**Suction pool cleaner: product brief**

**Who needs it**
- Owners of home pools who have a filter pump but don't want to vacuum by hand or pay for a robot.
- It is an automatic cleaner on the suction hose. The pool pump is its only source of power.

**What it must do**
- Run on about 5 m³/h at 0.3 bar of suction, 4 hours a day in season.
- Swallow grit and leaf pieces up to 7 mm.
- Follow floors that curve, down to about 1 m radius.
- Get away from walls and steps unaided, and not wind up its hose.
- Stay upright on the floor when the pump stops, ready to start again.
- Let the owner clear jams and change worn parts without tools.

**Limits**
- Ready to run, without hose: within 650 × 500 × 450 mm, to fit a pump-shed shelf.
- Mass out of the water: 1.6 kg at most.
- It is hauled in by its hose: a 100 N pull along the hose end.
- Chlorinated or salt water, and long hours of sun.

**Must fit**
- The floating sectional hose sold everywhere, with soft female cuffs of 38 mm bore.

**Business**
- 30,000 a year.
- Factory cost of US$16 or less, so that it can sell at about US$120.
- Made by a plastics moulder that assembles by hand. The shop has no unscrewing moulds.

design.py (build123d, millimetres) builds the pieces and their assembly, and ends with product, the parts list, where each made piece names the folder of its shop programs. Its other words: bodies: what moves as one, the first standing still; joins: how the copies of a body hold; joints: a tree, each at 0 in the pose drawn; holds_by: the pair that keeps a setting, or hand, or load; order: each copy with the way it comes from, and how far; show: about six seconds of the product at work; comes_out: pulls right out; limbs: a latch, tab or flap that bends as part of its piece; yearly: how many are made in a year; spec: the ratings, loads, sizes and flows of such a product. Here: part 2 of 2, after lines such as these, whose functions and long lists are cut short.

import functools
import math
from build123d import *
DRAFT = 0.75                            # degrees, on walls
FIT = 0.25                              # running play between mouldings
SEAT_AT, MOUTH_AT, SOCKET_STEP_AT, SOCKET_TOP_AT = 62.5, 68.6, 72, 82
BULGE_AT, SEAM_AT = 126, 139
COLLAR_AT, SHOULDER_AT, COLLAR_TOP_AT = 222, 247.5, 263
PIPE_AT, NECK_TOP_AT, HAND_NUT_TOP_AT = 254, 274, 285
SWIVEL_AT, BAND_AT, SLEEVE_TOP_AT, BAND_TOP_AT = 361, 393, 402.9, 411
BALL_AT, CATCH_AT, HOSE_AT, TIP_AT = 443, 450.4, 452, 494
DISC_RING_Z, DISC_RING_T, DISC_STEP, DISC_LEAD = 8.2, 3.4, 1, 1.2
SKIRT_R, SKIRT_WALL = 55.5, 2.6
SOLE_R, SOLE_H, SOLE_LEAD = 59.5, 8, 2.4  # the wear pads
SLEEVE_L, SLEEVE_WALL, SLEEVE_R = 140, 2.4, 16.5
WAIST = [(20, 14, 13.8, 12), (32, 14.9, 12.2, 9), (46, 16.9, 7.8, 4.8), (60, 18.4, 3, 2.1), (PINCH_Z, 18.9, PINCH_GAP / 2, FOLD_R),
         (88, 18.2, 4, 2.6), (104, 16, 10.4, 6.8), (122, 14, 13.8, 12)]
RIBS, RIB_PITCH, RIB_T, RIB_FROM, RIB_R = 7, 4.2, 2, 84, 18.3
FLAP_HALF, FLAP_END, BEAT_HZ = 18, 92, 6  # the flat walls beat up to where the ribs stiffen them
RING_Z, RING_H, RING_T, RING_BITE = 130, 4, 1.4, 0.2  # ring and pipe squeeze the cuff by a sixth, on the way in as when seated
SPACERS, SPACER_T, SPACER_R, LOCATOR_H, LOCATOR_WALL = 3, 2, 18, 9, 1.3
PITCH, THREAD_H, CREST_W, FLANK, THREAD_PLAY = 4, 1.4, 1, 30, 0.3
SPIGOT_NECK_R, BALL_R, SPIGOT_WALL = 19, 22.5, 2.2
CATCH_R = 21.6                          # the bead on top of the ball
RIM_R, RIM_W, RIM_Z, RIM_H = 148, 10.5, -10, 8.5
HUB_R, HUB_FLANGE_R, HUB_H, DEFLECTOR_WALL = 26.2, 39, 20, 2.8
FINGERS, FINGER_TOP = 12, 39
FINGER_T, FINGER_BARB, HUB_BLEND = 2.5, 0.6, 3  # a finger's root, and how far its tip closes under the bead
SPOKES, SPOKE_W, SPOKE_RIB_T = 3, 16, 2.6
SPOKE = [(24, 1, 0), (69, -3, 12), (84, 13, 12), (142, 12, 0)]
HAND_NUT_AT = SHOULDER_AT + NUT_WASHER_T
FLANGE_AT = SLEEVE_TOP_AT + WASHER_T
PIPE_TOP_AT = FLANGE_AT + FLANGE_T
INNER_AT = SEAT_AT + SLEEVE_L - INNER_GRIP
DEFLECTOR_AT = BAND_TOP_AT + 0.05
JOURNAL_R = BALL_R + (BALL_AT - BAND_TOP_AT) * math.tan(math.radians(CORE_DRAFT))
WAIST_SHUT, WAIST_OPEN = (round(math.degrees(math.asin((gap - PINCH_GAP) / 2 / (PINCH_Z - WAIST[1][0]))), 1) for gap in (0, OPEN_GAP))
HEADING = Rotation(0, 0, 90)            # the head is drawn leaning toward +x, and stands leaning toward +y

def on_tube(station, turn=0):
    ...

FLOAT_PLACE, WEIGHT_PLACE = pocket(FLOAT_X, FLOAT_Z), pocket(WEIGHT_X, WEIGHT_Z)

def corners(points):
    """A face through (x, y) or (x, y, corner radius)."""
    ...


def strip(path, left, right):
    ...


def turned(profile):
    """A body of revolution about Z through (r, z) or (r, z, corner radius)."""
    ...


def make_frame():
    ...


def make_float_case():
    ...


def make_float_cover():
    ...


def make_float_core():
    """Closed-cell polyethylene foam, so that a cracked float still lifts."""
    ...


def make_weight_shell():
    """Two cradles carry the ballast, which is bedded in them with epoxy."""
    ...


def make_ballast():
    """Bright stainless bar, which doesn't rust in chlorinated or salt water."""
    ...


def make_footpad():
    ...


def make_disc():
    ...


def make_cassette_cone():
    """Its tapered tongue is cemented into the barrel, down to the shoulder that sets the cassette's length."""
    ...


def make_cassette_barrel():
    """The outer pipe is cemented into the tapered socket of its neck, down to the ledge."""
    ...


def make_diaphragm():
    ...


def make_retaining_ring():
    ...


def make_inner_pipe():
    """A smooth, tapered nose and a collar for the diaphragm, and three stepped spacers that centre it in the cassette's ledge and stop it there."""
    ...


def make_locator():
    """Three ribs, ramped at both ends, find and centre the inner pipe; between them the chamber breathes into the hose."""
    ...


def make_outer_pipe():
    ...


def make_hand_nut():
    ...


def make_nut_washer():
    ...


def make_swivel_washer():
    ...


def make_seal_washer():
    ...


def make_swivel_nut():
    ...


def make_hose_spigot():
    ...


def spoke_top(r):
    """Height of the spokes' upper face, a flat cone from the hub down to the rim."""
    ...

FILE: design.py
@functools.cache
def make_deflector():
    wall, inner, rim_top = DEFLECTOR_WALL, RIM_R - RIM_W, RIM_Z + RIM_H
    foot_r, bore, barb_r, ball = JOURNAL_R + FIT, BALL_R + FIT, CATCH_R - FINGER_BARB, BALL_AT - DEFLECTOR_AT
    under = spoke_top(HUB_R + HUB_BLEND) - wall
    with BuildSketch() as plan:
        Circle(inner + 1)
        Circle(inner - 1, mode=Mode.SUBTRACT)
        Circle(HUB_FLANGE_R)
        with PolarLocations(0, SPOKES):
            add(strip(SPOKE, -SPOKE_W / 2, SPOKE_W / 2))
        Circle(inner + 1, mode=Mode.INTERSECT)
        fillet([v for v in plan.vertices() if any(abs(math.hypot(v.X, v.Y) - r) < 0.01 for r in (HUB_FLANGE_R, inner - 1))], 13)
    with BuildPart() as ribs:
        with BuildSketch(Plane.XY.offset(HUB_H)):
            with PolarLocations(0, SPOKES):
                add(strip(SPOKE, -SPOKE_RIB_T / 2, SPOKE_RIB_T / 2))
        extrude(amount=RIM_Z - HUB_H, taper=DRAFT)
        add(turned([(HUB_R - 1, 1.5), (inner - 10, spoke_top(inner - 10) - wall + 0.2), (inner - 10, spoke_top(inner - 10) - 1),
                    (HUB_R - 1, spoke_top(HUB_R - 1) - 1)]), mode=Mode.INTERSECT)
    with BuildPart() as deflector:
        add(turned([(r, spoke_top(r) - drop) for r, drop in ((HUB_R - 1, 0), (inner + 2, 0), (inner + 2, wall), (HUB_R - 1, wall))]))
        extrude(plan.sketch, FINGER_TOP, both=True, mode=Mode.INTERSECT)
        add(ribs.part)
        add(turned([(inner + 0.8, RIM_Z), (inner + 0.1, RIM_Z + 0.7), (inner, rim_top - 4), (inner + 0.2, rim_top - 0.7), (inner + 0.9, rim_top),
                    (RIM_R - 0.2, rim_top, 3.5), (RIM_R, rim_top - 4), (RIM_R - 0.1, RIM_Z + 0.9), (RIM_R - 1, RIM_Z),
                    (RIM_R - wall + 0.3, RIM_Z), (RIM_R - wall - 0.8, rim_top - wall), (inner + wall + 0.8, rim_top - wall), (inner + wall - 0.3, RIM_Z)]))
        # The hub runs on the spigot's step and on its ball, 30 apart. It ends in a crown of fingers,
        # whose tips close under the ball's bead: about 45 N to push on and 90 N to pull off, at 0.7% of strain
        add(turned([(foot_r + 0.6, 0), (HUB_R - 0.3, 0, 0.4), (HUB_R, under + 0.7, HUB_BLEND), (HUB_R + 2 * HUB_BLEND, under - 0.4),
                    (HUB_R, HUB_H - 1), (bore + FINGER_T + 0.1, HUB_H + 0.2), (bore + FINGER_T - 0.15, ball, 14), (barb_r + FINGER_T - 0.2, FINGER_TOP, 0.6),
                    (barb_r, FINGER_TOP), (barb_r, FINGER_TOP - 0.6), (bore, ball + 1.5, 8), (foot_r, 0.6)]))
        with BuildPart(mode=Mode.PRIVATE) as slit:
            with BuildSketch(Plane.YZ.offset(BALL_R - 3)):
                add(corners([(-0.6, HUB_H + 0.3), (0.6, HUB_H + 0.3), (1.3, FINGER_TOP + 1), (-1.3, FINGER_TOP + 1)]))
            extrude(amount=8)
        with PolarLocations(0, FINGERS):
            add(slit.part, mode=Mode.SUBTRACT)
    return deflector.part


if __name__ == "__main__":
    weight_shell = make_weight_shell()
    assembly = Compound(children=[
        HEADING * make_frame(),  # Frame-1
        HEADING * make_footpad(),  # Footpad-1
        HEADING * make_disc(),  # Disc-1
        HEADING * FLOAT_PLACE * make_float_case(),  # Float case-1
        HEADING * FLOAT_PLACE * make_float_cover(),  # Float cover-1
        HEADING * FLOAT_PLACE * make_float_core(),  # Float core-1
        HEADING * WEIGHT_PLACE * weight_shell,  # Weight shell-1
        HEADING * WEIGHT_PLACE * Rotation(0, 180, 0) * weight_shell,  # Weight shell-2
        HEADING * WEIGHT_PLACE * make_ballast(),  # Ballast-1
        HEADING * on_tube(MOUTH_AT) * make_cassette_cone(),  # Cassette cone-1
        HEADING * on_tube(SEAM_AT) * make_cassette_barrel(),  # Cassette barrel-1
        HEADING * on_tube(SEAT_AT) * make_diaphragm(),  # Diaphragm-1
        HEADING * on_tube(SEAT_AT + RING_Z + 0.1) * make_retaining_ring(),  # Retaining ring-1
        HEADING * on_tube(INNER_AT) * make_inner_pipe(),  # Inner pipe-1
        HEADING * on_tube(PIPE_AT) * make_outer_pipe(),  # Outer pipe-1
        HEADING * on_tube(PIPE_TOP_AT - LOCATOR_H / 2 - FIT) * make_locator(),  # Locator-1
        HEADING * on_tube(SHOULDER_AT) * make_nut_washer(),  # Nut washer-1
        HEADING * on_tube(HAND_NUT_AT) * make_hand_nut(),  # Hand nut-1
        HEADING * on_tube(SWIVEL_AT) * make_swivel_nut(),  # Swivel nut-1
        HEADING * on_tube(SLEEVE_TOP_AT) * make_swivel_washer(),  # Swivel washer-1
        HEADING * on_tube(PIPE_TOP_AT) * make_seal_washer(),  # Seal washer-1
        HEADING * on_tube(BAND_AT) * make_hose_spigot(),  # Hose spigot-1
        HEADING * on_tube(DEFLECTOR_AT, 200) * make_deflector(),  # Deflector-1
    ])


def point(place):
    return [round(v, 3) for v in place.position]


def in_tube(station, aside=0):
    return point(HEADING * on_tube(station) * Pos(0, aside))


UP_TUBE = [round(v, 6) for v in Plane(HEADING * on_tube(0)).z_dir]
ACROSS_TUBE = [round(v, 6) for v in Plane(HEADING * on_tube(0)).x_dir]
DOWN_TUBE = [-v for v in UP_TUBE]
WALLS = {"left waist": 1, "right waist": -1}
NAVY, WHITE = "#101c66 plastic", "#f1f2f6 plastic"


def screwed_on(copy, way, threaded, travel):
    """A step of the order: brought in along the tube, and turned home over the last mm that are threaded."""
    return {"put": [copy], "path": [[v * length for v in way] for length in (threaded, travel - threaded)], "lead": PITCH, "at": in_tube(0)}


product = {
    "name": "Suction pool cleaner",
    "yearly": 30000,
    "pieces": {
        "Frame": {"folder": "frame", "material": "ASA", "finish": NAVY},
        "Footpad": {"folder": "footpad", "material": "TPU", "finish": WHITE},
        "Disc": {"folder": "disc", "material": "TPU", "finish": "#12286e plastic"},
        "Float case": {"folder": "float_case", "material": "ASA", "finish": WHITE},
        "Float cover": {"folder": "float_cover", "material": "ASA", "finish": WHITE},
        "Float core": {"folder": "float_core", "material": "foam", "finish": WHITE},
        "Weight shell": {"folder": "weight_shell", "material": "ASA", "finish": WHITE},
        "Ballast": {"folder": "ballast", "material": "stainless steel 316", "finish": "stainless steel"},
        "Cassette cone": {"folder": "cassette_cone", "material": "ASA", "finish": WHITE},
        "Cassette barrel": {"folder": "cassette_barrel", "material": "ASA", "finish": WHITE},
        "Diaphragm": {"folder": "diaphragm", "material": "TPE", "finish": "#f2e22e plastic"},
        "Retaining ring": {"folder": "retaining_ring", "material": "acetal (POM)", "finish": "#6cc8dc plastic"},
        "Inner pipe": {"folder": "inner_pipe", "material": "ABS", "finish": WHITE},
        "Outer pipe": {"folder": "outer_pipe", "material": "ASA", "finish": WHITE},
        "Locator": {"folder": "locator", "material": "ABS", "finish": WHITE},
        "Nut washer": {"folder": "nut_washer", "material": "acetal (POM)", "finish": WHITE},
        "Hand nut": {"folder": "hand_nut", "material": "ASA", "finish": NAVY},
        "Swivel nut": {"folder": "swivel_nut", "material": "ASA", "finish": WHITE},
        "Swivel washer": {"folder": "swivel_washer", "material": "acetal (POM)", "finish": WHITE},
        "Seal washer": {"folder": "seal_washer", "material": "acetal (POM)", "finish": WHITE},
        "Hose spigot": {"folder": "hose_spigot", "material": "ASA", "finish": WHITE},
        "Deflector": {"folder": "deflector", "material": "PP", "finish": NAVY},
    },
    "bodies": {
        "disc": ["Disc-1"],
        "head": ["Frame-1", "Footpad-1", "Float case-1", "Float cover-1", "Float core-1", "Weight shell-1", "Weight shell-2", "Ballast-1",
                 "Cassette cone-1", "Cassette barrel-1", "Diaphragm-1", "Retaining ring-1", "Inner pipe-1", "Outer pipe-1",
                 "Locator-1", "Nut washer-1", "Swivel washer-1", "Seal washer-1"],
        "hand nut": ["Hand nut-1"],
        "swivel": ["Hose spigot-1"],
        "swivel nut": ["Swivel nut-1"],
        "deflector": ["Deflector-1"],
    },
    # ASA is joined to ASA with solvent cement, as pool pipes are; the ballast is bedded in epoxy
    "joins": [
        ["Float case-1", "Float cover-1", "glue"],
        ["Weight shell-1", "Weight shell-2", "glue"],
        ["Ballast-1", "Weight shell-2", "glue"],
        ["Float cover-1", "Frame-1", "snap"],
        ["Weight shell-1", "Frame-1", "snap"],
        ["Footpad-1", "Frame-1", "snap"],  # the plate's chamfer spreads the soft lip, by 4%
        ["Cassette cone-1", "Cassette barrel-1", "glue"],
        ["Outer pipe-1", "Cassette barrel-1", "glue"],
        ["Diaphragm-1", "Cassette cone-1", "press"],
        ["Inner pipe-1", "Diaphragm-1", "press"],
        ["Deflector-1", "Hose spigot-1", "snap"],
    ],
    "joints": [
        {"name": "foot", "type": "hinge", "on": "disc", "moves": "head", "at": [0, 0, DISC_RING_Z], "axis": [0, 0, 1]},
        {"name": "swivel", "type": "hinge", "on": "head", "moves": "swivel", "at": in_tube(FLANGE_AT), "axis": UP_TUBE},
        {"name": "deflector", "type": "hinge", "on": "swivel", "moves": "deflector", "at": in_tube(BALL_AT), "axis": UP_TUBE},
        # For service, both nuts come out by hand: one frees the cassette, the other the spigot
        {"name": "hand nut", "type": "screw", "on": "head", "moves": "hand nut", "at": in_tube(HAND_NUT_AT), "axis": UP_TUBE,
         "pitch": PITCH, "range": [0, 360 * (COLLAR_TOP_AT - HAND_NUT_AT) / PITCH], "comes_out": True, "holds_by": ["Hand nut-1", "Frame-1"]},
        {"name": "swivel nut", "type": "screw", "on": "swivel", "moves": "swivel nut", "at": in_tube(BAND_AT), "axis": DOWN_TUBE,
         "pitch": PITCH, "range": [0, 360 * (SLEEVE_TOP_AT - BAND_AT) / PITCH], "comes_out": True},
    ],
    "limbs": [
        {"name": name, "of": "Diaphragm-1", "box": [[-FLAP_HALF, min(0, side * RIB_R), WAIST[1][0]], [FLAP_HALF, max(0, side * RIB_R), FLAP_END]],
         "at": in_tube(SEAT_AT + WAIST[1][0], side * (WAIST[1][2] + SLEEVE_WALL / 2)),
         "axis": [-side * v for v in ACROSS_TUBE], "range": [WAIST_SHUT, WAIST_OPEN]}
        for name, side in WALLS.items()],
    "order": [
        {"group": "float", "steps": [
            {"put": ["Float cover-1"]},
            {"put": ["Float core-1"], "from": [1, 0, 0], "travel": 50},
            {"put": ["Float case-1"], "from": [1, 0, 0], "travel": 50}]},
        {"group": "weight", "steps": [
            {"put": ["Weight shell-2"]},
            {"put": ["Ballast-1"], "from": [1, 0, 0], "travel": 40},
            {"put": ["Weight shell-1"], "from": [1, 0, 0], "travel": 40}]},
        {"group": "valve", "steps": [
            {"put": ["Diaphragm-1"]},
            {"put": ["Retaining ring-1"], "from": UP_TUBE, "travel": 20},
            {"put": ["Inner pipe-1"], "from": UP_TUBE, "travel": 30}]},
        {"group": "pipe", "steps": [
            {"put": ["Outer pipe-1"]},
            {"put": ["Swivel washer-1"], "from": DOWN_TUBE, "travel": 160},
            {"put": ["Swivel nut-1"], "from": DOWN_TUBE, "travel": 160},
            {"put": ["Locator-1"], "from": UP_TUBE, "travel": 20},
            {"put": ["Seal washer-1"], "from": UP_TUBE, "travel": 20},
            screwed_on("Hose spigot-1", UP_TUBE, 3 * PITCH, 30),
            {"put": ["Hand nut-1"], "from": DOWN_TUBE, "travel": 40}]},
        {"group": "cassette", "steps": [
            {"put": ["Cassette cone-1"]},
            {"put": ["Cassette barrel-1"], "from": UP_TUBE, "travel": 20},
            {"put": ["Nut washer-1"], "from": UP_TUBE, "travel": 40},
            {"put": ["@pipe"], "from": UP_TUBE, "travel": 40},
            {"put": ["@valve"], "from": DOWN_TUBE, "travel": 350}]},
        {"put": ["Frame-1"]},
        {"put": ["@float"], "from": [1, 0, 0], "travel": 60},
        {"put": ["@weight"], "from": [-1, 0, 0], "travel": 50},
        {"put": ["Footpad-1"], "from": [0, 0, -1], "travel": 30},
        screwed_on("@cassette", UP_TUBE, 4 * PITCH, 240),  # only its hand nut need turn
        {"put": ["Disc-1"], "from": [0, 0, -1], "travel": 40},
        {"put": ["Deflector-1"], "from": UP_TUBE, "travel": 110},
    ],
    "show": [{"move": {"foot": 5 * k, "swivel": -5 * k, "deflector": 10 * k, **dict.fromkeys(WALLS, beat)},
              "seconds": round(0.5 / BEAT_HZ, 3), "steady": True} for k, beat in enumerate([WAIST_OPEN, WAIST_SHUT] * 6 * BEAT_HZ, 1)],
    "spec": {
        "grams": 1400,
        # What enters the foot must pass the open waist. The pool pump draws about 5 m3/h, and its 0.3 bar are suction
        "flows": [{"of": "water", "bar": 0.3, "in": [0, -SKIRT_R, SOLE_H / 2], "out": in_tube(TIP_AT - 3), "bore": SOLE_H,
                   "open": dict.fromkeys(WALLS, WAIST_OPEN), "shut": dict.fromkeys(WALLS, WAIST_SHUT)}],
        "loads": [{"on": "Hose spigot-1", "newtons": 100, "way": UP_TUBE, "at": in_tube(HOSE_AT)}],  # hauled in by its hose
    },
}
